Hello,

We are a limb-fitting charity with our own small workshop, and we'd like you to design a 3D-printed prosthetic right hand that the wearer works by bending the wrist. Our wearers have lost the fingers and thumb but keep part of the palm and a good wrist. We expect to build about 30 a year, nearly every one for a different size of arm.

Please start with a fifteen-year-old. His remaining palm is 56 mm wide and 32 mm thick, and ends 60 mm ahead of the wrist. The wrist is 55 mm wide, and the forearm is 65 mm wide 90 mm further back. His wrist bends from 45 degrees back to 30 degrees down. Further back hurts, so the hand must stop it before that. In a hard effort he reaches 3 N m.

To match his other hand, it should reach no more than 185 mm from the wrist to the fingertips. Nothing may run further than 125 mm behind the wrist, or it catches at the elbow. He will wear it all day, so keep it under 250 g.

He wants to pick up a golf ball (46 g), hold a 22 mm handlebar, and let go by relaxing the wrist. Each fingertip must bear a push of 22 N, and the hand a drop from 1 m. His parents should be able to set how far each digit closes, at home, with household tools.

It will be used indoors and out, with sweat and dust. Whatever presses on the skin must be soft, replaceable and covered by ISO 10993 papers.

Our shop has filament and resin printers, a small lathe and mill, a drill press, a sewing machine and hand tools. Local firms do laser cutting, sheet metal, moulding, machining and powder printing for us, and we buy fasteners, cord, fabric and sheet goods from stock.

Kind regards,
Head of workshop

---

## What one wrist has to deliver

The wrist is the only source of power. I use 66 of the 75 degrees that the wearer has, from 39 back to 27 down. That stroke must close four fingers and a thumb.

Three load cases follow:

- **Firm grip:** 15 N in each of five tendons.
- **Push on one fingertip:** 22 N acts 39 mm from the middle joint, while the tendon of a finger that has just begun to curl passes about 5.2 mm below it. 22 × 39 / 5.2 = 165 N in that tendon. At the wrist this is about 165 N × 28 mm = 4.6 N m, more than the wearer's 3 N m, so his wrist gives way first. The parts are still sized for 165 N.
- **Hard effort against the extension stop:** 3 N m.

## Spending 32 mm of tendon

The tendons cross the wrist about 28 mm above its axis. Over 66 degrees (1.15 rad) that draws 32 mm. Slack takes 4, joint play and stretch 3, the fingertip's curl 13 and the knuckle 12. Nothing is left over, and this settles much of the layout.

| Choice | Taken | Alternative | Why it loses |
|---|---|---|---|
| Height of tendons over the wrist | 28 mm | 20 mm, a flatter hand | Draws 23 mm; the fist stays open |
| Joints per finger | Two | Three | Another 90 degrees at the same lever needs 13 mm more |
| Wrist to finger | One tendon through both joints | Rigid rods | Rods tie each joint to the wrist's angle; a tendon lets the root swing on when the fingertip is blocked |
| Sharing the pull | Five separate adjusters | Balance bars | Digits that stop 12 mm apart need bars at least that long; the tendon lanes are 7.7 mm apart |
| Extension stop | Two faces on each side | One lug on each side | One lug puts about 170 N on its face and the same on the wrist pin |

The price of separate adjusters is that the first digit to be fully blocked takes most of the pull.

In the fist the wrist lever is about 25 mm, so a firm grip asks 5 × 15 N × 25 mm = 1.9 N m. Friction leaves about 11.5 N of each 15 N at the knuckle. On a lever of 10.7 mm, less the return cord's share, that gives 100 N mm, or 2.5 N at a fingertip pad 40 mm away.

## A wrist joint with an arm through it

No shaft can cross the limb, so two short pins carry the joint. The gauntlet's ears lie 60 mm apart inside. The palm's ears lie outside them with a 0.5 mm gap. Each 7.6 mm pin enters from inside, its head flush, and a cap snaps on outside.

At 40 degrees of extension a lug outside each gauntlet ear meets the end of a rebate in the palm's ear. At the same angle a step above the pin meets a boss inside the palm. The two faces form a couple with an arm of about 20.5 mm, so 3 N m puts 3000 / (2 × 20.5) = 73 N on each and leaves the pin free.

## Fingers that curl, then swing

Each digit is a proximal segment with 30 mm between pivots and a fingertip that reaches 49 mm from its pivot, bent by 36 degrees. All five digits use the same two pieces. The fingers are 14 mm wide at 18 mm pitch.

A horn on the proximal segment meets the palm's ledge at straight. A heel in the fingertip's fork stops the curl at 90 degrees.

The thumb's root lies 39 mm ahead of the wrist and 53 mm from the middle plane. Its axis is rolled by 26 degrees, so the tip closes on the side of the index finger. The root needs only 3 mm of tendon, so the thumb's tendon is tied 9 mm slacker.

## Pins that can be scaled and reprinted

Steel pins would have to be cut and secured for every new hand width. Printed pins scale with the hand. Digit pins are 6 mm in 6.4 mm bores, with a keyed head and two split legs. The barbs are no wider than the shank, so they pass the bores, and they spring out behind two lips.

The split lies in line with the tendon, so both legs bear the load on edge. In a finger pin, 165 N gives about 300 N mm of bending on a section modulus of about 13.5 mm³, or 22 MPa.

Two pins, one from each side, carry the four knuckles. Their barbs meet in a window under the middle lug.

## Setting each digit at home

Knots alone can't be set finely within 4 mm of slack. Each tendon ends in a square slider, and a 3.5 × 25 tapping screw draws it back by up to 9 mm. The block sits in a dovetail whose front end is closed, so the tendons pull it home. A clip only keeps it from sliding back.

## Materials and making

At 30 a year, each in its own size, a mould would serve one wearer. Filament printing and cutting from sheet suit this. PLA is stiff and prints accurately, which snap fits and 0.4 mm clearances need. PETG stands more heat but is softer.

| Pieces | Material | Process | What it asks |
|---|---|---|---|
| Palm | PLA | Printed, rim down | Supports under the roof |
| Gauntlet | PLA | Printed as an arch on its edges | Supports under the crown and in the slots |
| Proximal segments | PLA | Printed on the underside, bores drilled | Layers run from pivot to pivot |
| Fingertips | PLA | Printed on the back | A flat back; supports under the bent end; tie bars short enough to bridge |
| All pins, sliders | PLA | Printed solid, lying | A flat side; stress along the layers |
| Caps, clip | PLA | Printed solid and flat | Clip legs bend along the layers |
| Tensioner block | PLA | Printed on its rear wall | Upright channels, sloped end on the foot |
| Forearm and palm straps | Hook-and-loop fabric | Cut from sheet | Straight strips |
| Liner, palm pad, screw pads, ear pads | Self-adhesive PE foam | Cut from sheet | Bends in one direction only |
| Tapping screws, M5 screws and locknuts | Plated steel | Bought | Fixed hole sizes |

## Two cords per digit

The 1.6 mm tendon is tied to a bar under the fingertip. It passes below both pivots, rises behind the knuckle, follows a groove over the palm (the thumb's climbs a slot in the palm's side) and goes through a tunnel to its slider. The 1.3 mm elastic runs above both pivots and ends at the palm's cord guide, so it doesn't cross the wrist. It is tied at 1 N and reaches about 2 N in the fist.

## Assembly and repair

1. Stick the liner into the gauntlet. Slide in the loaded tensioner block from the rear, then the clip.
2. Stick the pad into the palm. Pin each fingertip to its proximal segment, seat the digits and push in the knuckle and thumb pins.
3. Screw on the palm straps and cover the screw heads with foam.
4. Lower the palm over the gauntlet, push the wrist pins out from inside and snap on the caps. Then stick foam on the ears, over the pins' heads.
5. Lace the forearm strap, tie the elastics, then the tendons.

A small screwdriver twisted in the knuckle window cams those pins out. Pliers free the clip. A screw backed right out frees its slider for a new tendon.

## Check against the brief

- **30 a year, many sizes:** met for the number, one hand in 12 days; sizes other than this one are to be tested. Screw holes and clearances must keep their size when the rest is scaled.
- **Fit to the limb:** to be tried on, as the ears leave only about 1 mm to spare. There are 60 mm between the ears, 58 mm with their foam, and 58 mm between the screw pads, and the palm straps adjust from 28 to 45 mm.
- **Reach, 185 mm:** met, 165 mm.
- **Behind the wrist, 125 mm:** met, 112 mm.
- **Mass, 250 g:** estimated at 184 g; to be weighed.
- **Stop before 45 degrees:** not shown for his own wrist. The joint stops at 40 by geometry, but the palm pad gives by 2 mm over 35 mm, or 3 degrees, and liner, straps and pin play add more. Measure his wrist at 3 N m; if it can reach 45, the stops must meet earlier.
- **3 N m at the stop:** to be tested. I estimate failure near 5 N m, so a fall on the outstretched hand can break it. A second restraint would hang on the same plastic, so a card, still to be written, must warn him and his parents that a fall can force his wrist past 45 degrees. The hazard stays open: the stops must be made stronger, or the charity asked whether he may run that risk.
- **Golf ball:** to be tested. Two contacts with a friction of 0.3 need 0.75 N each, but bare PLA is slippery and the thumb gives only a side pinch. If the ball slips, the fingertips need rubber pads, which the model lacks.
- **22 mm handlebar:** to be tested.
- **Release:** to be tested, with friction in the cord ways. A straight wrist still draws 28 × 0.68 = 19 mm, 12 more than slack and play, so the fingertips stay curled. It must be worked out whether the elastics pull a relaxed wrist back far enough or need more force.
- **22 N on a fingertip:** to be tested. The finger pin sees 22 MPa and the slider's eye 8 MPa, but the whole path depends on print quality.
- **1 m drop:** to be tested.
- **Sweat and dust:** to be tested, for grit in the dry bores. Sweat can rust the zinc-plated screws and nuts, so stainless ones must replace them.
- **Setting at home:** met, with a screwdriver: each screw takes up to 9 of the 25 mm that close a finger.
- **Skin:** missed in part. Foam covers the middle of the palm's roof, the forearm's top, the screw heads and the flat of the ears with the wrist pins' heads, and can be peeled off. 1 mm on each ear leaves 60 − 2 × 1 = 58 mm, and at their rear end, 20 mm behind the wrist, his forearm is about 55 + 10 × 20 / 90 = 57 mm wide. The rims, the ears' edges and the wall just above their foam are still bare plastic in the model and must get peel-off foam too before he wears the hand; how a sheet that bends in one direction can follow their curves has to be worked out. ISO 10993 papers are still to be obtained by then, and any foam or strap fabric that has none must be exchanged.

One weak spot bears on outdoor use: PLA softens near 60 °C, so the card must also tell them never to leave the hand in a hot car. Its temperature in full sun is to be measured; if that comes near 60 °C, it needs another plastic.

design.py (build123d, millimetres) builds the pieces and their assembly, and ends with product, the parts list, where each made piece names the folder of its shop programs. Its other words: bodies: what moves as one, the first standing still; joins: how the copies of a body hold; joints: a tree, each at 0 in the pose drawn; after: joints that move first; stops: copies that meet at the end of a range; couples: gears, screws, belts and cables; cables: drawn only; order: each copy with the way it comes from, and how far; show: about six seconds of the product at work; in_place: wound, tied or threaded where it sits; yearly: how many are made in a year; spec: the ratings, loads, sizes and flows of such a product; drives: what moves each axis; tools: tool points with their payload. Part 1 of 2:

FILE: design.py
"""Wrist-powered prosthetic right hand. Bending the wrist draws five tendons that close the digits; five elastics open them."""
import math
from functools import cache

from build123d import *


REST_ROLL, REST_PITCH, REST_LIFT = -3, 7.2, 2.9
WRIST_EXTENSION = 39

# Each fingertip curls first, until it meets the work or its own proximal segment; then the digit swings in about its root.
# 66 degrees at the wrist draw 32 mm of tendon: 4 of slack, 3 of pivot play and stretch, 13 for the fingertip and 12 for the knuckle.
# The thumb's root takes 3, so its tendon is tied 9 mm slacker. It meets the index finger anywhere from 60 to 85 degrees of knuckle.
WRIST_TRAVEL, WRIST_OVERRUN = 66, 1  # the overrun is further extension, with slack tendons, to the stops in the ears
FREE_TRAVEL, THUMB_FREE_TRAVEL = 85, 65  # of a digit's root when it is moved by hand
KNUCKLE_TRAVEL, THUMB_ROOT_TRAVEL, OUTER_TRAVEL = 82, 28.8, 90
# A firm grip pulls each tendon with 15 N. Braided polyethylene (friction 0.1) brings 11.5 N of it to a lever of 10.7 mm at the closed knuckle.
KNUCKLE_TORQUE = 100  # N mm, after the elastic's share
# What the hand must bear: a push on one fingertip, and the pull that this gives in the tendon of a finger that has only begun to close.
GRIP_NEWTONS, TENDON_NEWTONS = 22, 165
WRIST_MOMENT = 3  # N m, a hard effort against the tendons or the extension stops; a firm grip takes 1.9

# ---- Pivots: printed snap pins in dry printed bores
BORE, WRIST_BORE, PIN_PLAY, PUSH_PLAY = 6.4, 8, 0.4, 0.2
DIGIT_SHANK, WRIST_SHANK = (BORE - PIN_PLAY, 2.4), (WRIST_BORE - PIN_PLAY, 2.9)  # diameter, and from the axis to the flat
# A head's height, and its length along the limb. Each starts at the pin's flat, so a finger pin's lies off centre
FINGER_HEAD, ROOT_HEAD, WRIST_HEAD, HEAD_T = (5.6, 7.4), (7.4, 4.8), (11, 7.2), 1.8
# The split's depth, its gap at the root and at the end, and from the axis to the neck behind a barb
DIGIT_SNAP, WRIST_SNAP = (11.8, 0.9, 1.6, 2.15), (14, 1.2, 1.9, 2.8)
BARB_L, BARB_LAND, BARB_ROOM = 1.3, 0.2, 7.5
LIP_L = 1.5  # of the two lips in the last cheek or cap; each catches its barb by 0.55 in a digit and 0.7 at the wrist
KNUCKLE_BARB_SLOPE = 15  # of the catching faces, where tweezers can't reach to squeeze them
SIDE_PLAY, LEAD_IN = 0.3, 0.4
SWING_PLAY = 2 * PIN_PLAY  # stays open when the cords have taken up the play of the pin

# ---- Digits: each segment has its rear pivot at the origin and points to -X
FINGER_W, FINGER_R, FINGER_PITCH = 14, 7.5, 18
PROXIMAL_L = 30
REAR_TONGUE, FRONT_TONGUE = 7, 5.6
HORN_X, HORN_Z = 3, 11.8
SHOULDER_X, TIP_REST, CHEEK_BEVEL = 6, 4, 0.7
TIP_BEND_X, TIP_BEND, TIP_L, TIP_DOME = 27, 36, 19, 6.5
BEND_TAPER, TIP_TAPER = 0.95, 0.9
# Knot pockets (from, to, depth) and their tie bars (distance from the pivot, height, length, thickness)
TOP_POCKET, TOP_BAR = (12.5, 26.5, 6), (21.5, 4.8, 3, 2.4)
UNDER_POCKET, UNDER_BAR = (10.5, 23.5, 6.7), (18.5, -4.6, 4.4, 3)
POCKET_W, THREADING_NOTCH = 5, 3
HEEL = (3.6, 7.6)  # from and to, below the pivot: the floor of the fingertip's fork, which lands on the tongue when fully curled
FINGER_PAD, PINCH_SPOT = (-39, 0, -16), (-35.5, -6.4, -8)
CORD_HOLE = 2.2
ELASTIC_WAY = [(HORN_X + 1, 8.8), (-2, 7.9), (-8, 5.7), (-15, 4.9), (-22, 5.1), (-30, 5.2), (-35, 5.2), (-38, 5.2)]
TENDON_Z = -5.1
BRIDGE_REAR, BRIDGE_FRONT, BRIDGE_RISE = -10.5, -21.5, 1.7  # under the tendon; it thickens toward the end round which the cord turns

# ---- Palm: origin on its rim under the wrist axis
EAR_R, EAR_T, EAR_GAP = 10, 5, 0.5
WRIST_HALF = 40.5
# Extension stop: a lug on the outside of each of the gauntlet's ears swings in a rebate inside the palm's ear. Its hub, corners and depth, and the angles of both
STOP_HUB_R, STOP_CORNER_R, STOP_DEPTH, STOP_LUG, STOP_REBATE = 6.2, 1.6, 3, 40, 120
# Opposite each lug a step in the gauntlet's ear meets a boss inside the palm, so that the two bear as a couple
STEP_FOOT, STEP_TOP, STEP_LAND, STEP_ROOT_R = 8.6, 12.6, 2, 2.2
BOSS_CORNER, BOSS_L, BOSS_T = (3, 10.7), 9.2, 6
KNUCKLE_X, KNUCKLE_R, KNUCKLE_HALF = -87, 8, 36
LEDGE_Z = 11.2
WINDOW_W = 5.2  # under the middle lug: a small screwdriver, twisted between the ends of the knuckle pins, cams their barbs out
WINDOW_NECK, WINDOW_MOUTH = 4.2, 2.5  # its width at the barbs, and the depth from which it narrows
ROUND = 0.55  # fullness of a shoulder that is a quarter circle
# x, half width, height, width and height of the shoulders, their fullness on the thumb's and the little finger's side
PALM_ROWS = [(KNUCKLE_X + HORN_X, KNUCKLE_HALF, KNUCKLE_R + LEDGE_Z, 6, 6, (ROUND, ROUND)),
             (-78, 38, 23.5, 18, 15, (0.6, 0.6)),
             (-71, 40, 30, 29, 23, (0.6, 0.6)),
             (-62, 42, 35.5, 35, 29, (0.6, 0.6)),
             (-50, 43, 38.5, 36, 30, (0.63, 0.62)),
             (-38, 43, 38.5, 33, 27, (0.7, 0.58)),
             (-26, 42, 38, 30, 25, (0.7, 0.54)),
             (-13, 41, 37.5, 28, 22, (0.68, 0.52)),
             (0, WRIST_HALF, 37.5, 25, 18, (0.62, 0.5))]
ROOM_H, ROOM_R, ROOM_FLARE, DOME_X = 33, 20, 1.5, -48
# Front of the room: x, narrowing, height, width and height of the shoulder
DOME_ROWS = [(DOME_X, 0, ROOM_H, ROOM_R, ROOM_R), (-54, 0, 32, 22, 19), (-60, 0, 30, 25, 18), (-64.5, 0, 27, 25, 15),
             (-68, 0.6, 23, 24, 11), (-70.3, 3, 17.5, 19, 8), (-71.5, 7, 11, 12, 5)]
GUIDE_REAR, GUIDE_FRONT, GUIDE_Y, GUIDE_TOP = -10, -21, -3, 42
GUIDE_BASE, GUIDE_H, GUIDE_FLANK = 65, 11, 50
TUNNEL_D, TUNNEL_Z, TUNNEL_PITCH = 3.5, 37.6, 9
LANES = [-1, 0, 1, 2, -2]  # of index to little finger, then the thumb
TUNNEL_Y = [GUIDE_Y + lane * TUNNEL_PITCH for lane in LANES]
GROOVE_X = [-76, -69, -61, -51, -41, -31, GUIDE_FRONT - 1]
GROOVE_W = [6, 6, 4.8, 4.2, 4, 4, 4]
GROOVE_DEPTH = [8.5, 3.4, 2.6, 2.4, 2.4, 2.2]
GROOVE_FLARES, GROOVE_WALL = [15, 38, 38, 35, 30, 20, 10], 10  # their sides lean out and blend into the back of the hand
SHAFT_X, SHAFT_W, SHAFT_BEND = 12, 3, 5  # the tendon's way up behind each root
SHAFT_MOUTH = 3
WELL_L, WELL_W, WELL_FLARE = 7.4, 4.6, 14
GUTTER_X, GUTTER_Z, GUTTER_D = -76.8, 25.2, 8
THUMB_AT, THUMB_SPLAY, THUMB_ROLL, THUMB_DROOP, FORK_W = (-39, -53, 11.5), 85, 26, 7, 20
# x, then (y, z) of the front and rear top corners, and the depth of the fork's root as it flares into the palm
FORK_ROWS = [(HORN_X, (FORK_W / 2, LEDGE_Z), (-FORK_W / 2, LEDGE_Z), 14), (7.5, (10.2, 11), (-10.1, 11.2), 19), (12, (12, 10), (-10.8, 11.5), 22),
             (16.5, (17, 7.5), (-12.5, 12.5), 24), (21, (20, 4), (-14, 13), 25)]
THUMB_WAY = [(-35, -41.6, 17), (-34.5, -40.6, 24), (-34, -37, 29.6), (-33, -31.5, 33), (-30.5, -26.5, 35.5), (-26.5, -22.8, 36.8), (-21.5, -21.1, 37.5)]
THUMB_BRIDGE = (3.6, 8)
SCOOP_AT, SCOOP_L, SCOOP_D = (-30, -32.2, 36), 23, 7.5
RIM_HOLE, RIM_HOLES = 2.5, [(-73, 34.5), (-62, 39.5), (-51, 39.8), (THUMB_AT[0], 39.8), (-25, 39), (-13, 38.4)]
RIM_HOLE_DEPTH, RIM_DIMPLE = 7, 1  # those under the strap screws stop short
LINER_HOLE, LINER_SINK, CROWN_HOLE_X, SIDE_HOLE_X, SIDE_HOLE_RISE = 2.5, 1.5, -46, -19, 32
STRAP_SCREW_X, STRAP_SCREW_Z, STRAP_SCREW_HOLE, NUT_SEAT = (-61, -17), 5.2, 5.5, 10  # M5
STRAP_WALL, STRAP_SCREW_L, STRAP_SCREW_HEAD = 6, 14, 2.75
CAP_R, CAP_T, CAP_TOP_R, CAP_ROOM, CAP_SEAT = 10.5, 6.4, 7.5, 10, 4.8

# ---- Gauntlet: origin on the wrist axis, forearm along +X
CUFF_HALF = WRIST_HALF - EAR_T - EAR_GAP
CUFF_START, CUFF_L, CUFF_TOP_FRONT, CUFF_TOP_REAR = 11, 112, 20, 99
EAR_PLATE_L = 19.5
CUFF_FLARE, CUFF_RISE, DECK_Z = 4.5, 3.5, 20
CUFF_R, CUFF_WALL, CUFF_EAR_R, RIM_R = 24, 3.5, 11, 1.2
SLOT_FROM, UPPER_SLOT_TO, LOWER_SLOT_TO, SLOT_W = 21, 91, 94, 3.2
UPPER_SLOT_ANGLE, LOWER_SLOT_DROP = 24, 2
RAIL_H = 3.6
RAIL_ROWS = [(-2.5, 23.5, 21, 101), (0.5, 18.7, 24, 100.3), (RAIL_H, 16.5, 26, 99.5)]  # z, half width, nose, end
DOVETAIL_HALF, DOVETAIL_UNDERCUT, DOVETAIL_FLOOR, DOVETAIL_LAND = 12.5, 1.6, 0.2, 0.7

# ---- Tensioner, in the frame of the gauntlet's deck
BLOCK_X, BLOCK_L, BLOCK_W, BLOCK_H, BLOCK_BACK = 37, 36, 41, 9.6, 3
FOOT_FROM, FOOT_TO = 38, 50
CLIP_L, CLIP_BAR, CLIP_LEG, CLIP_BARB, CLIP_RAMP = 24, 5, 2.5, 1.2, 4
CLIP_TAB_Y, CLIP_TAB_L, CLIP_GIVE = 5, 2.5, 1.1
SLIDER, SLIDER_L, SLIDER_PITCH, SLIDER_OUT, SLIDER_NOSE = 6, 44, 7.7, 20, 2
EYE_X, EYE_L, EYE_W = 6, 4.8, 2.6
SCREW_D, SCREW_L, SCREW_PITCH, SCREW_HOLE, PILOT, PILOT_DEPTH = 3.5, 25, 1.575, 4, 3, 24  # pan-head tapping screw, length
SLIDER_TRAVEL = BLOCK_L - BLOCK_BACK - (SLIDER_L - SLIDER_OUT)
SCREW_TRAVEL = 360 * SLIDER_TRAVEL / SCREW_PITCH
SLIDER_Z = RAIL_H + 0.2 + BLOCK_H / 2

# ---- Straps, foam and cords
STRAP_T, FOAM_T = 1, 3
ARM_STRAP_X, ARM_STRAP_W = 22, 67
ARM_LOOP_DROP, ARM_LOOP_R, STRAP_FOLD_R, LAP_GAP = 23, 14, 2, 0.4
CRADLE_R = 18
PALM_STRAP_X, PALM_STRAP_W, PALM_STRAP_SAG, PALM_STRAP_FALL = -64.5, 55, 0.7, 7
PALM_STRAP_LAP = 56
FLAP_Z, FLAP_LEAN, FLAP_L = 11, 20, 4.5  # its ends follow the wall for two diameters above the screws
LINER_X, LINER_W, LINER_WRAP = 21, 80, 45
PAD_X, PAD_W, PAD_WRAP, PAD_T = -47, 35, 70, 5
SCREW_PAD_W, SCREW_PAD_SEAT, SCREW_PAD_RAMP, SCREW_PAD_END = 11, 22, 25, 9
EAR_PAD_T, EAR_PAD_R, EAR_PAD_REAR, EAR_PAD_TOP = 1, 8.3, 18.5, 1.5  # the last two are the end and top of its tail, from the wrist axis
TENDON_D, ELASTIC_D = 1.6, 1.3
PURPLE = "#8a35b5 plastic"

# ---- Frames
FINGERS = [Pos(KNUCKLE_X, (k - 1.5) * FINGER_PITCH, KNUCKLE_R) for k in range(4)]
THUMB = Pos(THUMB_AT) * Rot(Z=THUMB_SPLAY) * Rot(X=THUMB_ROLL) * Rot(Y=-THUMB_DROOP)
DIGITS = [*FINGERS, THUMB]
DIGIT_NAMES = ["index", "middle", "ring", "little", "thumb"]
OUTER = Pos(-PROXIMAL_L, 0, 0) * Rot(Y=-TIP_REST)
# A pin's flat lies where the tendon presses it into its fork. So every split lies along its limb, and none stands upright
FLAT_AHEAD, FLAT_BEHIND = Rot(Y=90), Rot(Y=-90)
THUMB_PIN = THUMB * FLAT_BEHIND
DECK = Pos(0, 0, DECK_Z) * Rot(Y=-CUFF_RISE)
HAND = Pos(0, 0, REST_LIFT) * Rot(REST_ROLL, REST_PITCH, 0)
ARM = HAND * Pos(0, 0, EAR_R) * Rot(Y=-WRIST_EXTENSION)
SIDES = (-1, 1)
FROM_BASE = (Align.CENTER, Align.CENTER, Align.MIN)


def tan(degrees):
    return math.tan(math.radians(degrees))


def polar(radius, degrees):
    return Vector(radius, 0).rotate(Axis.Z, degrees)


def spot(frame, *point):
    return (frame * Pos(*point)).position


def way(frame, *direction):
    return spot(frame, *direction) - frame.position


def across(x):
    return Plane.YZ.offset(x)


def arch(x, half, top, wide, high, full=(ROUND, ROUND), low=0):
    """A section across the limb: upright sides, two curved shoulders and a flat crown."""
    poles = lambda side, k: [(side * half, top - high), (side * half, top - high * (1 - k)), (side * (half - wide * (1 - k)), top), (side * (half - wide), top)]
    with BuildSketch(across(x)) as section:
        with BuildLine():
            Polyline((-half, top - high), (-half, low), (half, low), (half, top - high))
            Bezier(*poles(1, full[1]))
            Line((half - wide, top), (wide - half, top))
            Bezier(*reversed(poles(-1, full[0])))
        make_face()
    return section.sketch


def tunnel(points, d):
    """A round cord passage along a smooth path."""
    with BuildPart() as passage:
        with BuildLine():
            path = Spline(*points)
        with BuildSketch(Plane(path @ 0, z_dir=path % 0)):
            Circle(d / 2)
        sweep(path=path)
    return passage.part


# ---------------------------------------------------------------- pins

def shank_section(shank, play=0.0):
    """Across Y: round, with a flat below."""
    d, flat = shank
    with BuildSketch(Plane.XZ) as section:
        Circle((d + play) / 2)
        with Locations((0, -flat - play / 2)):
            Rectangle(d, d, align=(Align.CENTER, Align.MAX), mode=Mode.SUBTRACT)
    return section.sketch


def snap_pin(length, head, shank=DIGIT_SHANK, snap=DIGIT_SNAP, slope=0):
    """Along -Y from the top of its head. Its barbs are no wider than the shank, so they slide through the bores;
    two lips in the last cheek squeeze its tapered legs into the split, and the barbs spring out behind them.
    It is printed on its flat, so that the legs bend along their layers, at a strain of 1.2%.
    In the hand the split lies in line with the tendon: both legs bear its pull on edge, and the link turns on the round side."""
    r, flat = shank[0] / 2, shank[1]
    depth, root_gap, end_gap, neck = snap
    end, root = Plane((0, -length, 0)), depth - root_gap / 2
    with BuildPart() as pin:
        extrude(Pos(0, -HEAD_T, 0) * shank_section(shank), amount=length - HEAD_T)
        chamfer(pin.faces().sort_by(Axis.Y)[0].edges().filter_by(GeomType.CIRCLE), LEAD_IN)
        with BuildSketch(end):
            # Each barb's ramp, and the neck behind it, which runs out at the leg's root
            Polygon((neck, 0), (r + 1, 0), (r + 1, (BARB_L - BARB_LAND) * (r + 1 - neck) / (r - neck)), align=None)
            Polygon((neck, BARB_L + (r - neck) * tan(slope)), (r + 1, BARB_L - tan(slope)), (r + 1, root), (r, root), align=None)
            mirror(about=Plane.YZ)
            # Split, with a round root
            Polygon((-end_gap / 2, 0), (end_gap / 2, 0), (root_gap / 2, root), (-root_gap / 2, root), align=None)
            with Locations((0, root)):
                Circle(root_gap / 2)
        extrude(amount=2 * r, both=True, mode=Mode.SUBTRACT)
        with Locations((0, 0, -flat)):
            Box(head[0], HEAD_T, head[1], align=(Align.CENTER, Align.MAX, Align.MIN))
    return pin.part


def catch_hole(length, shank=DIGIT_SHANK, snap=DIGIT_SNAP, play=PIN_PLAY):
    """Along +Y from the face on which the barbs catch: the shank's hole, narrowed by two lips with a lead-in"""
    lip, r = snap[-1] + SIDE_PLAY, shank[0] / 2
    with BuildPart() as hole:
        extrude(Pos(0, length, 0) * shank_section(shank, play), amount=length + 1)
        with BuildSketch():
            Polygon((lip, -1), (lip + r, -1), (lip + r, LIP_L + r), (lip, LIP_L), align=None)
            mirror(about=Plane.YZ)
        extrude(amount=2 * r, both=True, mode=Mode.SUBTRACT)
    return hole.part


def head_seat(depth, head, shank=DIGIT_SHANK, play=PIN_PLAY):
    """Into a face at Y = 0: the pocket that keys a pin's head flush, and the bore for its shank."""
    with BuildPart() as seat:
        extrude(shank_section(shank, play), amount=depth)
        with Locations((0, -HEAD_T, -shank[1] - play / 2)):
            Box(head[0] + play, 2 * HEAD_T, head[1] + play, align=(Align.CENTER, Align.MIN, Align.MIN))
    return seat.part


def pin_seat(width, head):
    """Through a fork of that width: the head's seat at +Y, the catch and the barbs' counterbore at -Y."""
    catch = width / 2 - BARB_L - PUSH_PLAY
    with BuildPart() as seat:
        add(Pos(0, -catch, 0) * catch_hole(catch))
        add(Pos(0, width / 2, 0) * head_seat(width / 2, head))
        with Locations(Plane.XZ.offset(catch)):
            Cylinder(BARB_ROOM / 2, 2 * BARB_L, align=FROM_BASE)
    return seat.part


def running_bore(width, d=BORE):
    """Along Y through a tongue or ear of that width, with a lead-in at both mouths."""
    r, y = d / 2, width / 2
    with BuildPart() as bore:
        with BuildSketch():
            Polygon((0, -y - 1), (r + LEAD_IN, -y - 1), (r + LEAD_IN, -y), (r, LEAD_IN - y), (r, y - LEAD_IN), (r + LEAD_IN, y), (r + LEAD_IN, y + 1), (0, y + 1), align=None)
        revolve(axis=Axis.Y)
    return bore.part


def make_finger_pin():
    return snap_pin(FINGER_W, FINGER_HEAD)


def make_thumb_pin():
    return snap_pin(FORK_W, ROOT_HEAD)


def make_knuckle_pin():
    return snap_pin(KNUCKLE_HALF - WINDOW_NECK / 2 + PIN_PLAY + BARB_L, ROOT_HEAD, slope=KNUCKLE_BARB_SLOPE)


def make_wrist_pin():
    return snap_pin(2 * EAR_T + EAR_GAP + SIDE_PLAY + CAP_SEAT + PUSH_PLAY + BARB_L, WRIST_HEAD, WRIST_SHANK, WRIST_SNAP)


def make_wrist_cap():
    with BuildPart() as cap:
        with BuildSketch(Plane.XZ) as section:
            Polygon((0, 0), (CAP_R - LEAD_IN, 0), (CAP_R, LEAD_IN), (CAP_R, CAP_T / 2), (CAP_TOP_R, CAP_T), (CAP_ROOM / 2 + LEAD_IN, CAP_T),
                    (CAP_ROOM / 2, CAP_T - LEAD_IN), (CAP_ROOM / 2, CAP_SEAT), (0, CAP_SEAT), align=None)
            fillet([v for v in section.vertices() if v.X >= CAP_TOP_R and v.Y > 1], 1.2)
        revolve(axis=Axis.Z)
        add(Pos(0, 0, CAP_SEAT) * Rot(X=-90) * catch_hole(CAP_SEAT, WRIST_SHANK, WRIST_SNAP, PUSH_PLAY), mode=Mode.SUBTRACT)
        chamfer(cap.faces().sort_by(Axis.Z)[0].inner_wires()[0].edges(), LEAD_IN)
    return cap.part


# ---------------------------------------------------------------- digits

def make_finger_proximal():
    lug_room, cheek_room = KNUCKLE_R + SWING_PLAY, FINGER_R + SWING_PLAY
    with BuildPart() as segment:
        # Shank, rounded on top and toward its flat underside
        with BuildSketch(across(-PROXIMAL_L)) as section:
            Rectangle(FINGER_W, 2 * FINGER_R)
            fillet(section.vertices().group_by(Axis.Y)[-1], 4)
            chamfer(section.vertices().group_by(Axis.Y)[0], 2.2)
            fillet(section.vertices().group_by(Axis.Y)[1], 4)
        extrude(amount=PROXIMAL_L - SHOULDER_X)
        # Room for the swing of the palm's lugs and the fingertip's cheeks, and the shoulders that stop the fingertip
        with BuildSketch(Plane.XZ):
            Circle(lug_room)
            Rectangle(2 * lug_room, 2 * FINGER_R, align=(Align.CENTER, Align.MAX))
            with Locations((-PROXIMAL_L, 0)):
                Circle(cheek_room)
                Rectangle(2 * cheek_room, 2 * FINGER_R, align=(Align.CENTER, Align.MAX))
                Rectangle(2 * SHOULDER_X, 4 * FINGER_R, rotation=TIP_REST)
        extrude(amount=FINGER_W, both=True, mode=Mode.SUBTRACT)
        # Front tongue
        with BuildSketch(Plane.XZ):
            SlotCenterPoint((-PROXIMAL_L * 0.75, 0), (-PROXIMAL_L, 0), 2 * FINGER_R)
        extrude(amount=FRONT_TONGUE / 2, both=True)
        # Rear tongue, whose horn stops on the palm's ledge
        with BuildPart() as tongue:
            with BuildSketch(Plane.XZ):
                heel = math.sqrt(FINGER_R**2 - HORN_X**2)
                with BuildLine():
                    Polyline((-17, FINGER_R - 1), (-17, -FINGER_R), (0, -FINGER_R))
                    ThreePointArc((0, -FINGER_R), (FINGER_R, 0), (HORN_X, heel))
                    Line((HORN_X, heel), (HORN_X, HORN_Z - 0.8))
                    Spline((HORN_X, HORN_Z - 0.8), (-2, HORN_Z - 0.2), (-8.5, FINGER_R + 0.7), (-17, FINGER_R - 1), tangents=[(-1, 0.7), (-1, -0.1)])
                make_face()
            extrude(amount=REAR_TONGUE / 2, both=True)
            fillet(tongue.edges().filter_by(GeomType.BSPLINE), 1.6)
        add(running_bore(REAR_TONGUE), mode=Mode.SUBTRACT)
        add(OUTER * running_bore(FRONT_TONGUE), mode=Mode.SUBTRACT)
        # The elastic runs above both pivots
        add(tunnel([(x, 0, z) for x, z in ELASTIC_WAY], CORD_HOLE), mode=Mode.SUBTRACT)
        # The tendon runs below them, in a groove that a rounded bridge closes
        roof, floor = TENDON_Z + CORD_HOLE / 2 - 0.2, TENDON_Z - CORD_HOLE / 2 + 0.1
        with BuildSketch(Plane.XZ) as passage:
            front, rear, below = -PROXIMAL_L - FINGER_R, FINGER_R, -2 * FINGER_R
            Polygon((front, below), (BRIDGE_FRONT, below), (BRIDGE_FRONT, floor + BRIDGE_RISE), (BRIDGE_REAR, floor), (BRIDGE_REAR, below), (rear, below),
                    (rear, roof), (BRIDGE_REAR, roof), (BRIDGE_FRONT + 1, roof + BRIDGE_RISE), (-PROXIMAL_L, roof), (front, roof), align=None)
            for corner, radius in (((BRIDGE_FRONT, floor + BRIDGE_RISE), 2), ((BRIDGE_REAR, floor), 1.2)):
                fillet(passage.vertices().sort_by_distance(corner)[0], radius)
        extrude(amount=CORD_HOLE / 2, both=True, mode=Mode.SUBTRACT)
    return segment.part


def finger_section(plane, size=1.0, stretch=1.0):
    """Bevelled on the back, round on the pad."""
    with BuildSketch(plane) as section:
        Rectangle(FINGER_W * size, 2 * FINGER_R * size * stretch)
        chamfer(section.vertices().group_by(Axis.Y)[-1], 2 * size)
        fillet(section.vertices().group_by(Axis.Y)[-2], 3 * size)
        fillet(section.vertices().group_by(Axis.Y)[0], 3.4 * size)
    return section.sketch


def make_fingertip():
    fork = FINGER_R + 1
    bend = Pos(-TIP_BEND_X, 0, FINGER_R * (1 - BEND_TAPER))
    end = bend * Rot(Y=-TIP_BEND)
    mitre = finger_section(Plane(bend * Rot(Y=-TIP_BEND / 2) * across(0).location), BEND_TAPER, 1 / polar(1, TIP_BEND / 2).X)
    dome = [finger_section(Plane(end * across(-TIP_L - polar(TIP_DOME, a).Y).location), TIP_TAPER * (0.15 + polar(0.85, a).X)) for a in (0, 20, 40, 60, 80)]
    with BuildPart() as tip:
        # Middle and end bone in one piece
        loft([finger_section(across(FINGER_R + 1)), mitre, dome[0]], ruled=True)
        loft(dome)
        # Round cheeks, with shoulders that stop at straight
        with BuildSketch(Plane.XZ):
            Rectangle(2 * FINGER_R, 3 * FINGER_R, align=(Align.MIN, Align.CENTER))
            Circle(FINGER_R + 0.02, mode=Mode.SUBTRACT)
            Rectangle(SHOULDER_X, 2 * FINGER_R, align=Align.MIN, mode=Mode.SUBTRACT)
        extrude(amount=FINGER_W, both=True, mode=Mode.SUBTRACT)
        # Bevel round the rim of each cheek
        with BuildSketch(Plane.YZ):
            Polygon((FINGER_W / 2 + 1, CHEEK_BEVEL + 1 - FINGER_R), (FINGER_W / 2 - CHEEK_BEVEL - 3, -FINGER_R - 3), (FINGER_W / 2 + 1, -FINGER_R - 3), align=None)
            mirror(about=Plane.YZ)
        revolve(axis=Axis((0, 0, 0), (0, -1, 0)), revolution_arc=180, mode=Mode.SUBTRACT)
        # Fork
        with BuildSketch():
            RectangleRounded(2 * fork, FRONT_TONGUE + 2 * SIDE_PLAY, 1)
        extrude(amount=2 * FINGER_R, both=True, mode=Mode.SUBTRACT)
        add(FLAT_AHEAD * pin_seat(FINGER_W, FINGER_HEAD), mode=Mode.SUBTRACT)
        # Heel of the fork's floor: it lies flat on the underside of the tongue at the end of the curl
        with BuildSketch(Plane.XZ):
            top, foot = (Vector(-FINGER_R, -below).rotate(Axis.Z, 90 - TIP_REST - OUTER_TRAVEL) for below in HEEL)
            Polygon(top, (-fork, top.Y + 1), (-fork, foot.Y), foot, align=None)
        extrude(amount=FRONT_TONGUE / 2 + SIDE_PLAY, both=True)
        # Notch through which the elastic is led into its hole
        with Locations((-fork - SIDE_PLAY, 0, ELASTIC_WAY[-1][1])):
            Cylinder(THREADING_NOTCH / 2, FINGER_R, align=FROM_BASE, mode=Mode.SUBTRACT)
        # Knot pockets with their tie bars: the elastic on top, the tendon below
        for (start, stop, depth), (x, z, *bar) in ((TOP_POCKET, TOP_BAR), (UNDER_POCKET, UNDER_BAR)):
            with BuildSketch(Plane.XZ):
                with Locations((-(start + stop) / 2, math.copysign(FINGER_R, z))):
                    RectangleRounded(stop - start, 2 * depth, 2)
                with Locations((-x, z)):
                    RectangleRounded(*bar, bar[1] / 3, mode=Mode.SUBTRACT)
            extrude(amount=POCKET_W / 2, both=True, mode=Mode.SUBTRACT)
        with BuildSketch(across(-FINGER_R)):
            with Locations((0, ELASTIC_WAY[-1][1])):
                Circle(CORD_HOLE / 2)
            with Locations((0, -FINGER_R)):
                SlotOverall(FINGER_R, SHAFT_W, rotation=90)
        extrude(amount=FINGER_R - TOP_POCKET[0] - 1, mode=Mode.SUBTRACT)
    return tip.part


# ---------------------------------------------------------------- palm

@cache
def palm_skin():
    with BuildPart() as skin:
        loft([arch(*row) for row in PALM_ROWS])
    return skin.part


@cache
def groove_floor(k):
    """Points along the floor of finger k's groove, from behind its knuckle to its tunnel."""
    start, stop = FINGERS[k].position.Y, TUNNEL_Y[k]
    floor = []
    for x, depth in zip(GROOVE_X, GROOVE_DEPTH):
        y = start + (stop - start) * (x - GROOVE_X[0]) / (GROOVE_X[-1] - GROOVE_X[0])
        crown = max(p.Z for p, _ in palm_skin().find_intersection_points(Axis((x, y, 0), (0, 0, 1))))
        floor.append(Vector(x, y, crown - depth))
    return [*floor, Vector(GROOVE_X[-1], stop, TUNNEL_Z - GROOVE_W[-1] / 2)]


def groove(k):
    with BuildPart() as channel:
        for p, w, flare in zip(groove_floor(k), GROOVE_W, GROOVE_FLARES):
            with BuildSketch(Plane.YZ.shift_origin((0, p.Y, p.Z)).offset(p.X)):
                with BuildLine():
                    floor = CenterArc((0, w / 2), w / 2, 180 + flare, 180 - 2 * flare)
                    Polyline(floor @ 1, floor @ 1 + polar(GROOVE_WALL, 90 - flare), floor @ 0 + polar(GROOVE_WALL, 90 + flare), floor @ 0)
                make_face()
        loft()
    return channel.part


def room_half(x):
    return WRIST_HALF - EAR_T - x * tan(ROOM_FLARE)


def strap_screw_place(x, side):
    """On the palm's inner wall, Z pointing out through it."""
    return Pos(x, side * room_half(x), STRAP_SCREW_Z) * Rot(Z=-side * ROOM_FLARE) * Rot(X=-side * 90)


def strap_screws(side):
    return [strap_screw_place(x, side) for x in STRAP_SCREW_X]


STRAP_SCREWS = [screw for side in SIDES for screw in strap_screws(side)]


def knuckle_socket():
    """About a digit's root: the tongue's slot, the tendon's shaft and the elastic's hole through the ledge."""
    room = FINGER_R + SWING_PLAY
    with BuildPart() as socket:
        with BuildSketch(Plane.XZ):
            Circle(room)
            with Locations((HORN_X, 0)):
                Rectangle(2 * room, 4 * room, align=(Align.MAX, Align.CENTER))
            Rectangle(room, 3 * room, align=(Align.MIN, Align.MAX))
        extrude(amount=REAR_TONGUE / 2 + SIDE_PLAY, both=True)
        with BuildSketch(Plane.XZ) as shaft:
            near, far, roof = SHAFT_X - SHAFT_W / 2, SHAFT_X + SHAFT_W / 2, TENDON_Z
            bend = math.sqrt(SHAFT_BEND**2 - (SHAFT_BEND - near + room) ** 2)
            with BuildLine():
                walls = Polyline((room, roof), (room, 0), (room - 1, 0), (room - 1, -2 * room), (near, -2 * room), (far, roof),
                                 (far, 2 * room), (near, 2 * room), (near, roof + bend))
                RadiusArc(walls @ 1, walls @ 0, SHAFT_BEND)
            make_face()
            fillet(shaft.vertices().sort_by_distance((room, roof))[0], 1.5 * LEAD_IN)
        extrude(amount=SHAFT_W / 2, both=True)
        with BuildSketch(across(HORN_X - 1)):
            with Locations((0, ELASTIC_WAY[0][1])):
                Circle(CORD_HOLE / 2)
        extrude(amount=SHAFT_X - HORN_X + 1)
    return socket.part


def lugs(width, heads=SIDES):
    """The barrel round a digit's root pivot, before its slots are cut; heads are the sides from which a pin enters."""
    with BuildPart() as barrel:
        with BuildSketch(Plane.XZ):
            Circle(KNUCKLE_R)
            Rectangle(KNUCKLE_R, KNUCKLE_R, align=(Align.MIN, Align.MAX))
        extrude(amount=width / 2, both=True)
        chamfer(barrel.faces().filter_by(Axis.Y).edges(), 2 * LEAD_IN)
        split(bisect_by=across(HORN_X), keep=Keep.BOTTOM)
        # The pins' pockets open into the seam behind them, where a rim would be thinner than a bead
        with Locations(*[(HORN_X, side * width / 2, 0) for side in heads]):
            Box(2 * (HORN_X - DIGIT_SHANK[1]), 4 * LEAD_IN, ROOT_HEAD[0] + PIN_PLAY, mode=Mode.SUBTRACT)
    return barrel.part


def thumb_fork():
    """In the thumb's frame: two lugs under a ledge, on a foot that runs down to the palm's rim."""
    with BuildPart() as fork:
        for x, front, rear, depth in FORK_ROWS:
            with BuildSketch(across(x)) as section:
                Polygon((FORK_W / 2, -depth), front, rear, (-FORK_W / 2, -depth), align=None)
                fillet(section.vertices(), 1 + x / 5)
        loft()
        fillet(fork.faces().sort_by(Axis.X)[0].edges(), 1.5 * LEAD_IN)
        add(lugs(FORK_W, heads=[1]))
    return fork.part


def thumb_bridge():
    with BuildPart() as bridge:
        Cylinder(*THUMB_BRIDGE)
        fillet(bridge.edges().filter_by(GeomType.CIRCLE), 1.6)
    return bridge.part


def ear_sector(play, outer, angle):
    """Along Y: part of a ring that clears the stop's hub by that play, from straight below the wrist axis forward through that angle."""
    with BuildPart() as sector:
        with BuildSketch(Plane.YZ):
            with Locations((0, -outer)):
                Rectangle(2 * STOP_DEPTH, outer - STOP_HUB_R - play, align=(Align.CENTER, Align.MIN))
        revolve(axis=Axis.Y, revolution_arc=angle)
        fillet(sector.edges().filter_by(Axis.Y).sort_by_distance((0, 0, 0))[:2], STOP_CORNER_R - play)
    return sector.part


def stop_boss():
    """Along Y, as it lies at full extension: a wedge behind the pad that runs up into the palm's shoulder, notched for the step"""
    with BuildPart() as boss:
        with BuildSketch(Plane.XZ) as outline:
            with Locations(BOSS_CORNER):
                Polygon((0, 0), (0, BOSS_L), (-BOSS_L, 0), align=None)
            fillet(outline.vertices().sort_by_distance(BOSS_CORNER)[1:], RIM_R)
            Rectangle(BOSS_L, STEP_TOP + SWING_PLAY, align=Align.MIN, mode=Mode.SUBTRACT)
        extrude(amount=BOSS_T / 2, both=True)
        chamfer(boss.faces().filter_by(Axis.Y).edges(), 2 * LEAD_IN)
    return boss.part


def make_palm():
    with BuildPart() as palm:
        add(palm_skin())
        fillet(palm.faces().sort_by(Axis.X)[0].edges().sort_by(Axis.Z)[1:], 2 * LEAD_IN)
        # Cord guide above the wrist
        with BuildPart() as guide:
            with BuildSketch(across(GUIDE_FRONT)) as section:
                with Locations((GUIDE_Y, GUIDE_TOP)):
                    Trapezoid(GUIDE_BASE, GUIDE_H, GUIDE_FLANK, align=(Align.CENTER, Align.MAX))
                fillet(section.vertices().group_by(Axis.Y)[-1], 7)
            extrude(amount=-GUIDE_FRONT - 1)
            fillet(guide.faces().sort_by(Axis.X)[0].edges().sort_by(Axis.Z)[1:], 1.2)
        # Bridge over the thumb's cords, in a hollow that gives room to thread them
        with BuildSketch(Plane(SCOOP_AT)):
            SlotOverall(SCOOP_L, SCOOP_D)
            split(bisect_by=Plane.XZ)
        revolve(axis=Axis(SCOOP_AT, (1, 0, 0)), mode=Mode.SUBTRACT)
        with Locations(Plane(THUMB_WAY[3], z_dir=Vector(THUMB_WAY[4]) - THUMB_WAY[2])):
            add(thumb_bridge())
        # The rear edge leans forward, so that the wrist can extend
        with BuildSketch(Plane.XZ):
            with BuildLine():
                edge = Spline((1, 2 * EAR_R - 1), (-3.5, 2 * EAR_R + 3), (-8, ROOM_H), (GUIDE_REAR, GUIDE_TOP + 1))
                Polyline(edge @ 1, (1, GUIDE_TOP + 1), edge @ 0)
            make_face()
        extrude(amount=2 * WRIST_HALF, both=True, mode=Mode.SUBTRACT)
        fillet([rim for rim in palm.faces().filter_by(GeomType.EXTRUSION).edges() if rim.center().Z > 2 * EAR_R], RIM_R)
        # Knuckle barrel and thumb fork
        add(Pos(KNUCKLE_X, 0, KNUCKLE_R) * lugs(2 * KNUCKLE_HALF))
        add(THUMB * thumb_fork())
        split(bisect_by=Plane.XY)
        # Room for the wearer's hand, open below and behind
        loft([arch(x, room_half(x), ROOM_H, ROOM_R, ROOM_R, low=-1) for x in (DOME_X, 1)], ruled=True, mode=Mode.SUBTRACT)
        loft([arch(x, room_half(x) - less, *rest, low=-1) for x, less, *rest in DOME_ROWS], mode=Mode.SUBTRACT)
        # Wrist ears, and room between them for the gauntlet's
        with Locations((0, 0, EAR_R)):
            Cylinder(STEP_TOP + SWING_PLAY, 2 * (WRIST_HALF - EAR_T), rotation=(90, 0, 0), mode=Mode.SUBTRACT)
        with Locations(*[(0, side * (WRIST_HALF - EAR_T / 2), EAR_R) for side in SIDES]):
            Cylinder(EAR_R, EAR_T, rotation=(90, 0, 0))
            add(running_bore(EAR_T, WRIST_BORE), mode=Mode.SUBTRACT)
        with Locations(*[(0, side * (WRIST_HALF + 1), EAR_R) for side in SIDES]):
            Cylinder(CAP_R + SWING_PLAY, 2, rotation=(90, 0, 0), mode=Mode.SUBTRACT)
        # Rebates for the gauntlet's lugs; their rear ends stop the wrist's extension
        extended = Rot(Y=-WRIST_EXTENSION - WRIST_OVERRUN)
        with Locations(*[Pos(0, side * (WRIST_HALF - EAR_T), EAR_R) * extended for side in SIDES]):
            add(ear_sector(0, CUFF_EAR_R + SWING_PLAY, STOP_REBATE), mode=Mode.SUBTRACT)
        # Bosses that the steps in the gauntlet's ears meet at the same angle
        with Locations(*[Pos(0, side * (WRIST_HALF - 2 * EAR_T + BOSS_T / 2), EAR_R) * extended for side in SIDES]):
            add(stop_boss())
        # Sockets and pin seats of the five digits
        with Locations(*DIGITS):
            add(knuckle_socket(), mode=Mode.SUBTRACT)
        with Locations(*[finger * Pos(0, 0, -KNUCKLE_R) for finger in FINGERS]):
            Box(SHAFT_X + SHAFT_W / 2, REAR_TONGUE + 2 * SIDE_PLAY, 2 * SHAFT_MOUTH, align=(Align.MIN, Align.CENTER, Align.CENTER), mode=Mode.SUBTRACT)
        add(THUMB_PIN * pin_seat(FORK_W, ROOT_HEAD), mode=Mode.SUBTRACT)
        with Locations(*KNUCKLE_PINS):
            add(head_seat(KNUCKLE_HALF - FINGER_PITCH / 2, ROOT_HEAD), mode=Mode.SUBTRACT)
            add(Pos(0, WINDOW_NECK / 2 - KNUCKLE_HALF, 0) * catch_hole(FINGER_PITCH / 3), mode=Mode.SUBTRACT)
        with BuildSketch(across(KNUCKLE_X)):
            wall = [(WINDOW_W / 2, 0), (WINDOW_W / 2, WINDOW_MOUTH), (WINDOW_NECK / 2, WINDOW_MOUTH + 1), (WINDOW_NECK / 2, KNUCKLE_R + BARB_ROOM / 2)]
            Polygon(*wall, *[(-y, z) for y, z in reversed(wall)], align=None)
        extrude(amount=BARB_ROOM / 2, both=True, mode=Mode.SUBTRACT)
        # Cord ways: a well behind each knuckle, a gutter between each pair, grooves over the back, tunnels through the guide
        with BuildSketch(Plane.XY.offset(2 * KNUCKLE_R - 0.5)):
            with Locations(*[(KNUCKLE_X + SHAFT_X - 2, finger.position.Y) for finger in FINGERS]):
                RectangleRounded(WELL_L, WELL_W, 1.2)
        extrude(amount=2 * LEDGE_Z, taper=-WELL_FLARE, mode=Mode.SUBTRACT)
        for side in SIDES:
            with BuildSketch(Plane((GUTTER_X, side * FINGER_PITCH, GUTTER_Z))):
                SlotOverall(FINGER_PITCH + GUTTER_D - 2, GUTTER_D, rotation=90)
                split(bisect_by=Plane.YZ)
            revolve(axis=Axis((GUTTER_X, 0, GUTTER_Z), (0, 1, 0)), mode=Mode.SUBTRACT)
        for k in range(4):
            add(groove(k), mode=Mode.SUBTRACT)
        add(tunnel(THUMB_WAY, TUNNEL_D + 0.5), mode=Mode.SUBTRACT)
        with BuildSketch(across(GUIDE_FRONT - 3)):
            with Locations(*[(y, TUNNEL_Z) for y in TUNNEL_Y]):
                Circle(TUNNEL_D / 2)
        extrude(amount=-GUIDE_FRONT, mode=Mode.SUBTRACT)
        # Strap screws, with seats for their nuts
        with Locations(*STRAP_SCREWS):
            with Locations((0, 0, STRAP_WALL / 2)):
                Cone(NUT_SEAT / 2, NUT_SEAT / 2 - LEAD_IN, STRAP_WALL / 2, align=FROM_BASE)
            Cylinder(STRAP_SCREW_HOLE / 2, 3 * STRAP_WALL, mode=Mode.SUBTRACT)
            with Locations((0, 0, STRAP_WALL)):
                Cylinder(NUT_SEAT / 2, STRAP_WALL, align=FROM_BASE, mode=Mode.SUBTRACT)
        rim = [(x, side * y) for x, y in RIM_HOLES for side in SIDES if (x, side) != (THUMB_AT[0], -1)] + [(KNUCKLE_X + 10, k * FINGER_PITCH) for k in (-1, 0, 1)]
        short = [(x, y) for x, y in rim if any(abs(x - screw) < STRAP_SCREW_HOLE for screw in STRAP_SCREW_X)]
        for holes, depth in (([hole for hole in rim if hole not in short], RIM_HOLE_DEPTH), (short, RIM_DIMPLE)):
            with Locations(*holes):
                Cylinder(RIM_HOLE / 2, 2 * depth, mode=Mode.SUBTRACT)
        flanks = [Pos(SIDE_HOLE_X, side * (room_half(SIDE_HOLE_X) - ROOM_R), ROOM_H - ROOM_R) * Rot(X=side * (SIDE_HOLE_RISE - 90)) * Pos(0, 0, ROOM_R) for side in SIDES]
        with Locations(Pos(CROWN_HOLE_X, 0, ROOM_H), *flanks):
            Cylinder(LINER_HOLE / 2, ROOM_H, mode=Mode.SUBTRACT)
            Cone(LINER_HOLE / 2 + 2 * LINER_SINK, LINER_HOLE / 2, 2 * LINER_SINK, mode=Mode.SUBTRACT)
    return palm.part


KNUCKLE_PINS = [Pos(KNUCKLE_X, side * KNUCKLE_HALF, KNUCKLE_R) * FLAT_BEHIND * Rot(Z=90 - side * 90) for side in SIDES]


# ---------------------------------------------------------------- gauntlet and tensioner

def shoulder(x):
    """(y, z) of the centre of the gauntlet's rounded shoulder."""
    return Vector(CUFF_HALF + (x - CUFF_START) * tan(CUFF_FLARE) - CUFF_R, DECK_Z + x * tan(CUFF_RISE) - CUFF_R)


def cuff_section(x, radius, low):
    return arch(x, shoulder(x).X + radius, shoulder(x).Y + radius, radius, radius, low=low)


def dovetail(x, grow=0.0, low=DOVETAIL_FLOOR, high=RAIL_H + 1):
    """Section of the rail's channel, grown sideways. Upright lands blunt its corners and lips to more than a bead."""
    neck, foot = DOVETAIL_HALF + grow, DOVETAIL_HALF + grow + DOVETAIL_UNDERCUT
    flank = [(foot, low), (foot, DOVETAIL_FLOOR + DOVETAIL_LAND), (neck, RAIL_H - DOVETAIL_LAND), (neck, high)]
    with BuildSketch(across(x)) as section:
        Polygon(*flank, *[(-y, z) for y, z in reversed(flank)], align=None)
    return section.sketch


def rail():
    """On the deck: a pad with a rounded nose, whose hollow flanks blend into the shoulders."""
    with BuildPart() as pad:
        for z, half, nose, end in RAIL_ROWS:
            with BuildSketch(Plane.XY.offset(z)):
                with BuildLine():
                    ThreePointArc((nose + half, half), (nose, 0), (nose + half, -half))
                    Polyline((nose + half, -half), (end, -half), (end, half), (nose + half, half))
                make_face()
        loft()
        fillet(pad.edges().group_by(Axis.Z)[-1], 2)
    return pad.part


def rail_channel():
    catch = FOOT_TO + CLIP_L
    with BuildPart() as channel:
        extrude(dovetail(FOOT_FROM), amount=CUFF_L)
        extrude(dovetail(catch - CLIP_RAMP, CLIP_BARB), amount=CLIP_RAMP + SIDE_PLAY)  # notches for the clip
    return channel.part


def strap_slots(side):
    with BuildPart() as slots:
        for at, angle, end in ((polar(CUFF_R, UPPER_SLOT_ANGLE), UPPER_SLOT_ANGLE, UPPER_SLOT_TO), (Vector(CUFF_R, -LOWER_SLOT_DROP), 0, LOWER_SLOT_TO)):
            a, b = (Vector(x, side * (shoulder(x) + at).X, (shoulder(x) + at).Y) for x in (SLOT_FROM, end))
            out = Vector(0, side * polar(1, angle).X, polar(1, angle).Y)
            with BuildSketch(Plane((a + b) / 2, x_dir=b - a, z_dir=(b - a).cross(out).cross(b - a))):
                RectangleRounded((b - a).length, SLOT_W, 1.2)
            extrude(amount=CUFF_WALL + 2, both=True)
    return slots.part


def gauntlet_ear():
    with BuildPart() as ear:
        # Its top edge ends inside the palm in the step of the extension stop, and its nose passes under the boss
        with BuildSketch(Plane.XZ) as outline:
            with BuildLine():
                nose = CenterArc((0, (STEP_FOOT - CUFF_EAR_R) / 2), (STEP_FOOT + CUFF_EAR_R) / 2, 90, 180)
                Polyline(nose @ 1, (EAR_PLATE_L, -CUFF_EAR_R), (EAR_PLATE_L, 3), (STEP_LAND, STEP_TOP), (0, STEP_TOP), nose @ 0)
            make_face()
            fillet(outline.vertices().sort_by_distance((0, STEP_FOOT))[0], STEP_ROOT_R)
        extrude(amount=EAR_T / 2, both=True)
        chamfer(ear.faces().filter_by(Axis.Y).edges(), 2 * LEAD_IN)
    return ear.part


def make_gauntlet():
    ends = (CUFF_START - 4, CUFF_L + 5)
    with BuildPart() as gauntlet:
        # Arch that widens and rises toward the elbow. Ahead of the liner its wall thickens into the ears
        loft([cuff_section(x, CUFF_R, -CUFF_EAR_R - 1) for x in ends], ruled=True)
        walls = ((ends[0], EAR_T), (LINER_X, CUFF_WALL), (ends[1], CUFF_WALL))
        loft([cuff_section(x, CUFF_R - wall, -CUFF_EAR_R - 2) for x, wall in walls], ruled=True, mode=Mode.SUBTRACT)
        # Side outline: scooped over the wrist, raked at the rear
        with BuildSketch(Plane.XZ) as outline:
            top = DECK_Z + CUFF_TOP_REAR * tan(CUFF_RISE) + RAIL_H + 1
            with BuildLine():
                scoop = Spline((CUFF_START - 3, CUFF_EAR_R - 2), (CUFF_START + 3, CUFF_EAR_R + 2), (CUFF_TOP_FRONT - 1, DECK_Z), (CUFF_TOP_FRONT + 1, top))
                rake = SagittaArc((CUFF_TOP_REAR - 2, top), (CUFF_L + 2, -CUFF_EAR_R), 1.5)
                Line(scoop @ 1, rake @ 0)
                Polyline(rake @ 1, (CUFF_START - 3, -CUFF_EAR_R), scoop @ 0)
            make_face()
            fillet(outline.vertices().sort_by(Axis.X)[-1], 5)
        extrude(amount=2 * CUFF_HALF, both=True, mode=Mode.INTERSECT)
        # Rims that meet the skin are rounded
        fillet([edge for edge in gauntlet.edges() if edge.center().X > CUFF_START - 2.9 and round(edge.center().X, 2) != LINER_X], RIM_R)
        add(DECK * rail())
        # Ears, whose plates run out in the flared wall
        with Locations(*[(0, side * (CUFF_HALF - EAR_T / 2), 0) for side in SIDES]):
            add(gauntlet_ear())
        # Lugs of the extension stop
        with Locations(*[(0, side * CUFF_HALF, 0) for side in SIDES]):
            add(ear_sector(SWING_PLAY, CUFF_EAR_R, STOP_LUG))
        # A wrist pin's head and shank are both push fits, so that the whole ear holds it square
        with Locations(*WRIST_PINS):
            add(head_seat(2 * EAR_T, WRIST_HEAD, WRIST_SHANK, PUSH_PLAY), mode=Mode.SUBTRACT)
        # Under the ears' foam the wall is cut flush with the ears
        with Locations(*EAR_PADS):
            add(make_ear_pad(), mode=Mode.SUBTRACT)
        for side in SIDES:
            add(strap_slots(side), mode=Mode.SUBTRACT)
        add(DECK * rail_channel(), mode=Mode.SUBTRACT)
    return gauntlet.part


WRIST_PINS = [Pos(0, side * (CUFF_HALF - EAR_T), 0) * FLAT_BEHIND * Rot(Z=90 + side * 90) for side in SIDES]
EAR_PADS = [Pos(0, side * (CUFF_HALF - EAR_T - EAR_PAD_T / 2), 0) for side in SIDES]
FOOT_END = Plane((FOOT_TO, 0, 0), z_dir=(1, 0, -1))


def make_tensioner_block():
    lanes = [(lane * SLIDER_PITCH, SLIDER_Z) for lane in LANES]
    with BuildPart() as block:
        # Dovetail foot; its rear end slopes, so that it prints upright without support
        extrude(dovetail(FOOT_FROM, -SIDE_PLAY, DOVETAIL_FLOOR + 0.2), amount=BLOCK_L)
        split(bisect_by=FOOT_END, keep=Keep.BOTTOM)
        # Housing with five square channels and their screw holes
        with BuildSketch(across(BLOCK_X)):
            with Locations((0, SLIDER_Z)):
                RectangleRounded(BLOCK_W, BLOCK_H, 2.2)
        extrude(amount=BLOCK_L)
        with BuildSketch(across(BLOCK_X)):
            with Locations(*lanes):
                Rectangle(SLIDER + PIN_PLAY, SLIDER + PIN_PLAY)
        extrude(amount=BLOCK_L - BLOCK_BACK, mode=Mode.SUBTRACT)
        with BuildSketch(across(BLOCK_X)):
            with Locations(*lanes):
                Circle(SCREW_HOLE / 2)
        extrude(amount=BLOCK_L, mode=Mode.SUBTRACT)
    return block.part


def make_retaining_clip():
    """Lies in the rail behind the block's foot; the barbs of its two legs spring into notches"""
    catch = FOOT_TO + CLIP_L
    with BuildPart() as clip:
        loft([dovetail(x, grow - SIDE_PLAY, high=RAIL_H - 0.2) for x, grow in ((FOOT_TO + 1, 0), (catch - CLIP_RAMP, 0), (catch, CLIP_BARB))], ruled=True)
        extrude(dovetail(FOOT_TO + CLIP_BAR, -SIDE_PLAY - CLIP_LEG, low=0), amount=CLIP_L, mode=Mode.SUBTRACT)
        split(bisect_by=FOOT_END)
        # Tabs that pliers pinch to free it, and a post between them that keeps the legs from being overbent
        with BuildSketch(Plane.XY.offset(DOVETAIL_FLOOR)):
            with Locations((catch - CLIP_LEG, CLIP_TAB_Y)):
                Rectangle(CLIP_LEG, DOVETAIL_HALF + CLIP_BARB / 2 - CLIP_TAB_Y, align=Align.MIN)
                Rectangle(CLIP_LEG + CLIP_TAB_L, CLIP_LEG, align=Align.MIN)
            mirror(about=Plane.XZ)
            with Locations((catch, 0)):
                Rectangle(CLIP_L - CLIP_BAR, 2 * (CLIP_TAB_Y - CLIP_GIVE), align=(Align.MAX, Align.CENTER))
        extrude(amount=RAIL_H - 2 * DOVETAIL_LAND)
    return clip.part


def make_tensioner_pin():
    """Along +X from its nose. Square, so that its screw can't turn it."""
    with BuildPart() as slider:
        Box(SLIDER_L, SLIDER, SLIDER, align=(Align.MIN, Align.CENTER, Align.CENTER))
        fillet(slider.edges().filter_by(Axis.Y).group_by(Axis.X)[0], SLIDER_NOSE)
        chamfer(slider.faces().filter_by(Axis.Y).edges() + slider.edges().filter_by(Axis.Y).group_by(Axis.X)[-1], LEAD_IN)
        with BuildSketch():
            with Locations((EYE_X, 0)):
                RectangleRounded(EYE_L, EYE_W, 0.8)
        extrude(amount=SLIDER, both=True, mode=Mode.SUBTRACT)
        with Locations(across(SLIDER_L)):
            Hole(PILOT / 2, PILOT_DEPTH)
    return slider.part


# ---------------------------------------------------------------- straps and foam: straight strips, draped and trimmed at the ends

def facet(centre, side, at, heading):
    """A plane along the limb. In each section it passes through centre(x) + at, in the direction heading."""
    a, b = (Vector(x, side * (centre(x) + at).X, (centre(x) + at).Y) for x in (0, CUFF_L))
    along = Vector(0, side * polar(1, heading).X, polar(1, heading).Y)
    return Plane(a, z_dir=(b - a).cross(along) * side)

def drape(first, bends, tail, side, x, width):
    """Lays half of a straight strip from the middle of the facet first over bends [(radius, next facet)]; its two edges run on by tail.
    Gives its flats and bends in turn, each as lines across it: (front edge, rear edge, normal)."""
    normal, ahead = first.z_dir, Vector(0, side, 0)
    front = first.intersect(Axis((x, 0, 0), (0, 0, 1)))
    line, stretches = (front, front + ahead.cross(normal) * side * width, normal), []
    for radius, plane in bends:
        axis, angle = normal.cross(plane.z_dir).normalized(), normal.get_angle(plane.z_dir)
        inward = normal * math.copysign(radius, axis.cross(ahead).dot(normal))
        rise = inward.dot(normal - plane.z_dir)
        edges = [p + ahead * ((rise - (p - plane.origin).dot(plane.z_dir)) / ahead.dot(plane.z_dir)) for p in line[:2]]
        drift = axis * (radius * math.radians(angle) * ahead.dot(axis) / ahead.cross(axis).length)
        turn = lambda v, share: v.rotate(Axis((0, 0, 0), axis), angle * share)
        bend = [(*[p + inward - turn(inward, k / 4) + drift * (k / 4) for p in edges], turn(normal, k / 4)) for k in range(5)]
        stretches += [[line, bend[0]], bend]
        line, normal, ahead = bend[-1], plane.z_dir, turn(ahead, 1)
    return [*stretches, [line, (line[0] + ahead * tail[0], line[1] + ahead * tail[1], normal)]]


def strip(halves, thickness):
    """The draped strip as a solid: its two faces, two edges and two ends."""
    def corners(front, rear, normal):
        up = normal * thickness / 2
        return [front - up, rear - up, rear + up, front + up]

    skin = [Face(Wire.make_polygon(corners(*half[-1][-1]))) for half in halves]
    for stretch in halves[0] + halves[1]:
        rails = list(zip(*[corners(*line) for line in stretch]))
        for a, b in zip(rails, rails[1:] + rails[:1]):
            skin.append(Face(Wire.make_polygon(a + b[::-1])) if len(a) == 2 else Face.make_surface_from_curves(Edge.make_spline(a), Edge.make_spline(b)))
    with BuildPart() as band:
        add(Solid(Shell(skin)))
    return band.part


def lining(centre, radius, wrap, x, width, thickness):
    """Foam under the crown of an arch, and wrap degrees round both shoulders."""
    r = radius - thickness / 2
    return [drape(facet(centre, side, polar(r, 90), 0), [(r, facet(centre, side, polar(r, 90 - wrap), -wrap))], (1, 1), side, x, width) for side in SIDES]


def liner_halves():
    return lining(shoulder, CUFF_R - CUFF_WALL, LINER_WRAP, LINER_X, LINER_W, FOAM_T)


def pad_halves():
    return lining(lambda x: Vector(room_half(x) - ROOM_R, ROOM_H - ROOM_R), ROOM_R, PAD_WRAP, PAD_X, PAD_W, PAD_T)


def screw_pad_halves():
    """Along Y: stuck to the strap in the middle, and rising over a screw's head at each end."""
    on = lambda side, y, z, heading: facet(lambda x: Vector(), side, Vector(y, z + FOAM_T / 2), heading)
    bends = lambda side: [(2 * FOAM_T, on(side, SCREW_PAD_SEAT / 2, 0, SCREW_PAD_RAMP)), (2 * FOAM_T, on(side, 0, STRAP_SCREW_HEAD, 0))]
    return [drape(on(side, 0, 0, 0), bends(side), (SCREW_PAD_END, SCREW_PAD_END), side, -SCREW_PAD_W / 2, SCREW_PAD_W) for side in SIDES]


def arm_strap_halves():
    """Its middle cradles the forearm on the loop side. Each end goes out through an upper slot and in through the lower one,
    and they hook to each other under the cradle: pulling them draws the gauntlet down, with its liner on the skin."""
    outside, inside, layer, tight = CUFF_R + STRAP_T / 2, CUFF_R - CUFF_WALL - STRAP_T, STRAP_T + LAP_GAP, STRAP_FOLD_R
    far_corner = lambda x: Vector(ARM_LOOP_R - inside - shoulder(x).X, shoulder(x).Y - ARM_LOOP_DROP + ARM_LOOP_R)
    halves = []
    for side, lift, tip in zip(SIDES, (layer, 0), (-layer, LAP_GAP)):
        on = lambda at, heading: facet(shoulder, side, Vector(at), heading)
        bends = [(CRADLE_R, on((inside - layer, 0), 90)), (tight, on((0, 0), UPPER_SLOT_ANGLE)),
                 (tight, on(polar(outside, UPPER_SLOT_ANGLE), UPPER_SLOT_ANGLE - 90)), (6, on((outside, 0), -90)),
                 (tight, on((0, -LOWER_SLOT_DROP), 180)), (tight, on((inside, 0), -90)),
                 (ARM_LOOP_R, on((0, lift - ARM_LOOP_DROP), 180)), (ARM_LOOP_R, facet(far_corner, side, polar(ARM_LOOP_R + tip, 225), 135))]
        halves.append(drape(on((0, 2 * layer - ARM_LOOP_DROP), 0), bends, (STRAP_T, STRAP_T), side, ARM_STRAP_X, ARM_STRAP_W))
    return halves


def palm_strap_halves(side):
    """Screwed to the wall on that side. Its free end runs past the middle, where the two straps hook to each other, the thumb side's outermost.
    They lie slack here; the wearer sets them to the palm's thickness and taper, from 28 to 45 mm under the pad, which gives by 2 mm."""
    wall = lambda x: Vector(room_half(x) - STRAP_T / 2, 0)
    belly = lambda x: Vector(0, x * tan(PALM_STRAP_FALL) - PALM_STRAP_SAG + (side > 0) * STRAP_T / polar(1, PALM_STRAP_FALL).X)
    bends = [(STRAP_FOLD_R, facet(wall, side, Vector(0, FLAP_Z), 90 + lean)) for lean in (0, FLAP_LEAN)]
    ends = {side: (bends, (FLAP_L, FLAP_L)), -side: ([], (PALM_STRAP_LAP / 2, PALM_STRAP_LAP / 2))}
    return [drape(facet(belly, half, Vector(), 0), *ends[half], half, PALM_STRAP_X, PALM_STRAP_W) for half in SIDES]


def make_gauntlet_liner():
    return strip(liner_halves(), FOAM_T)


def make_palm_pad():
    return strip(pad_halves(), PAD_T)


def make_screw_pad():
    return strip(screw_pad_halves(), FOAM_T)


def make_ear_pad():
    """Flat, on the inside of an ear: round over the wrist pin's head, with a tail along the ear.
    The two are cut from opposite faces of the sheet, so that each has its adhesive outward."""
    middle = (STEP_FOOT - CUFF_EAR_R) / 2
    with BuildPart() as pad:
        with BuildSketch(Plane.XZ):
            with Locations((0, middle)):
                Circle(EAR_PAD_R)
            with Locations((0, middle - EAR_PAD_R)):
                Rectangle(EAR_PAD_REAR, EAR_PAD_TOP - middle + EAR_PAD_R, align=Align.MIN)
        extrude(amount=EAR_PAD_T / 2, both=True)
    return pad.part


def make_forearm_strap():
    return strip(arm_strap_halves(), STRAP_T)


def palm_strap(side):
    with BuildPart() as strap:
        add(strip(palm_strap_halves(side), STRAP_T))
        with Locations(*strap_screws(side)):
            Cylinder(STRAP_SCREW_HOLE / 2, 3 * STRAP_T, mode=Mode.SUBTRACT)
    return strap.part


def make_palm_strap():
    return palm_strap(-1)


def make_inner_palm_strap():
    return palm_strap(1)


SCREW_PADS = [strap_screw_place(sum(STRAP_SCREW_X) / 2, side) * Pos(0, 0, -STRAP_T) * Rot(X=180) * Rot(Z=90) for side in SIDES]
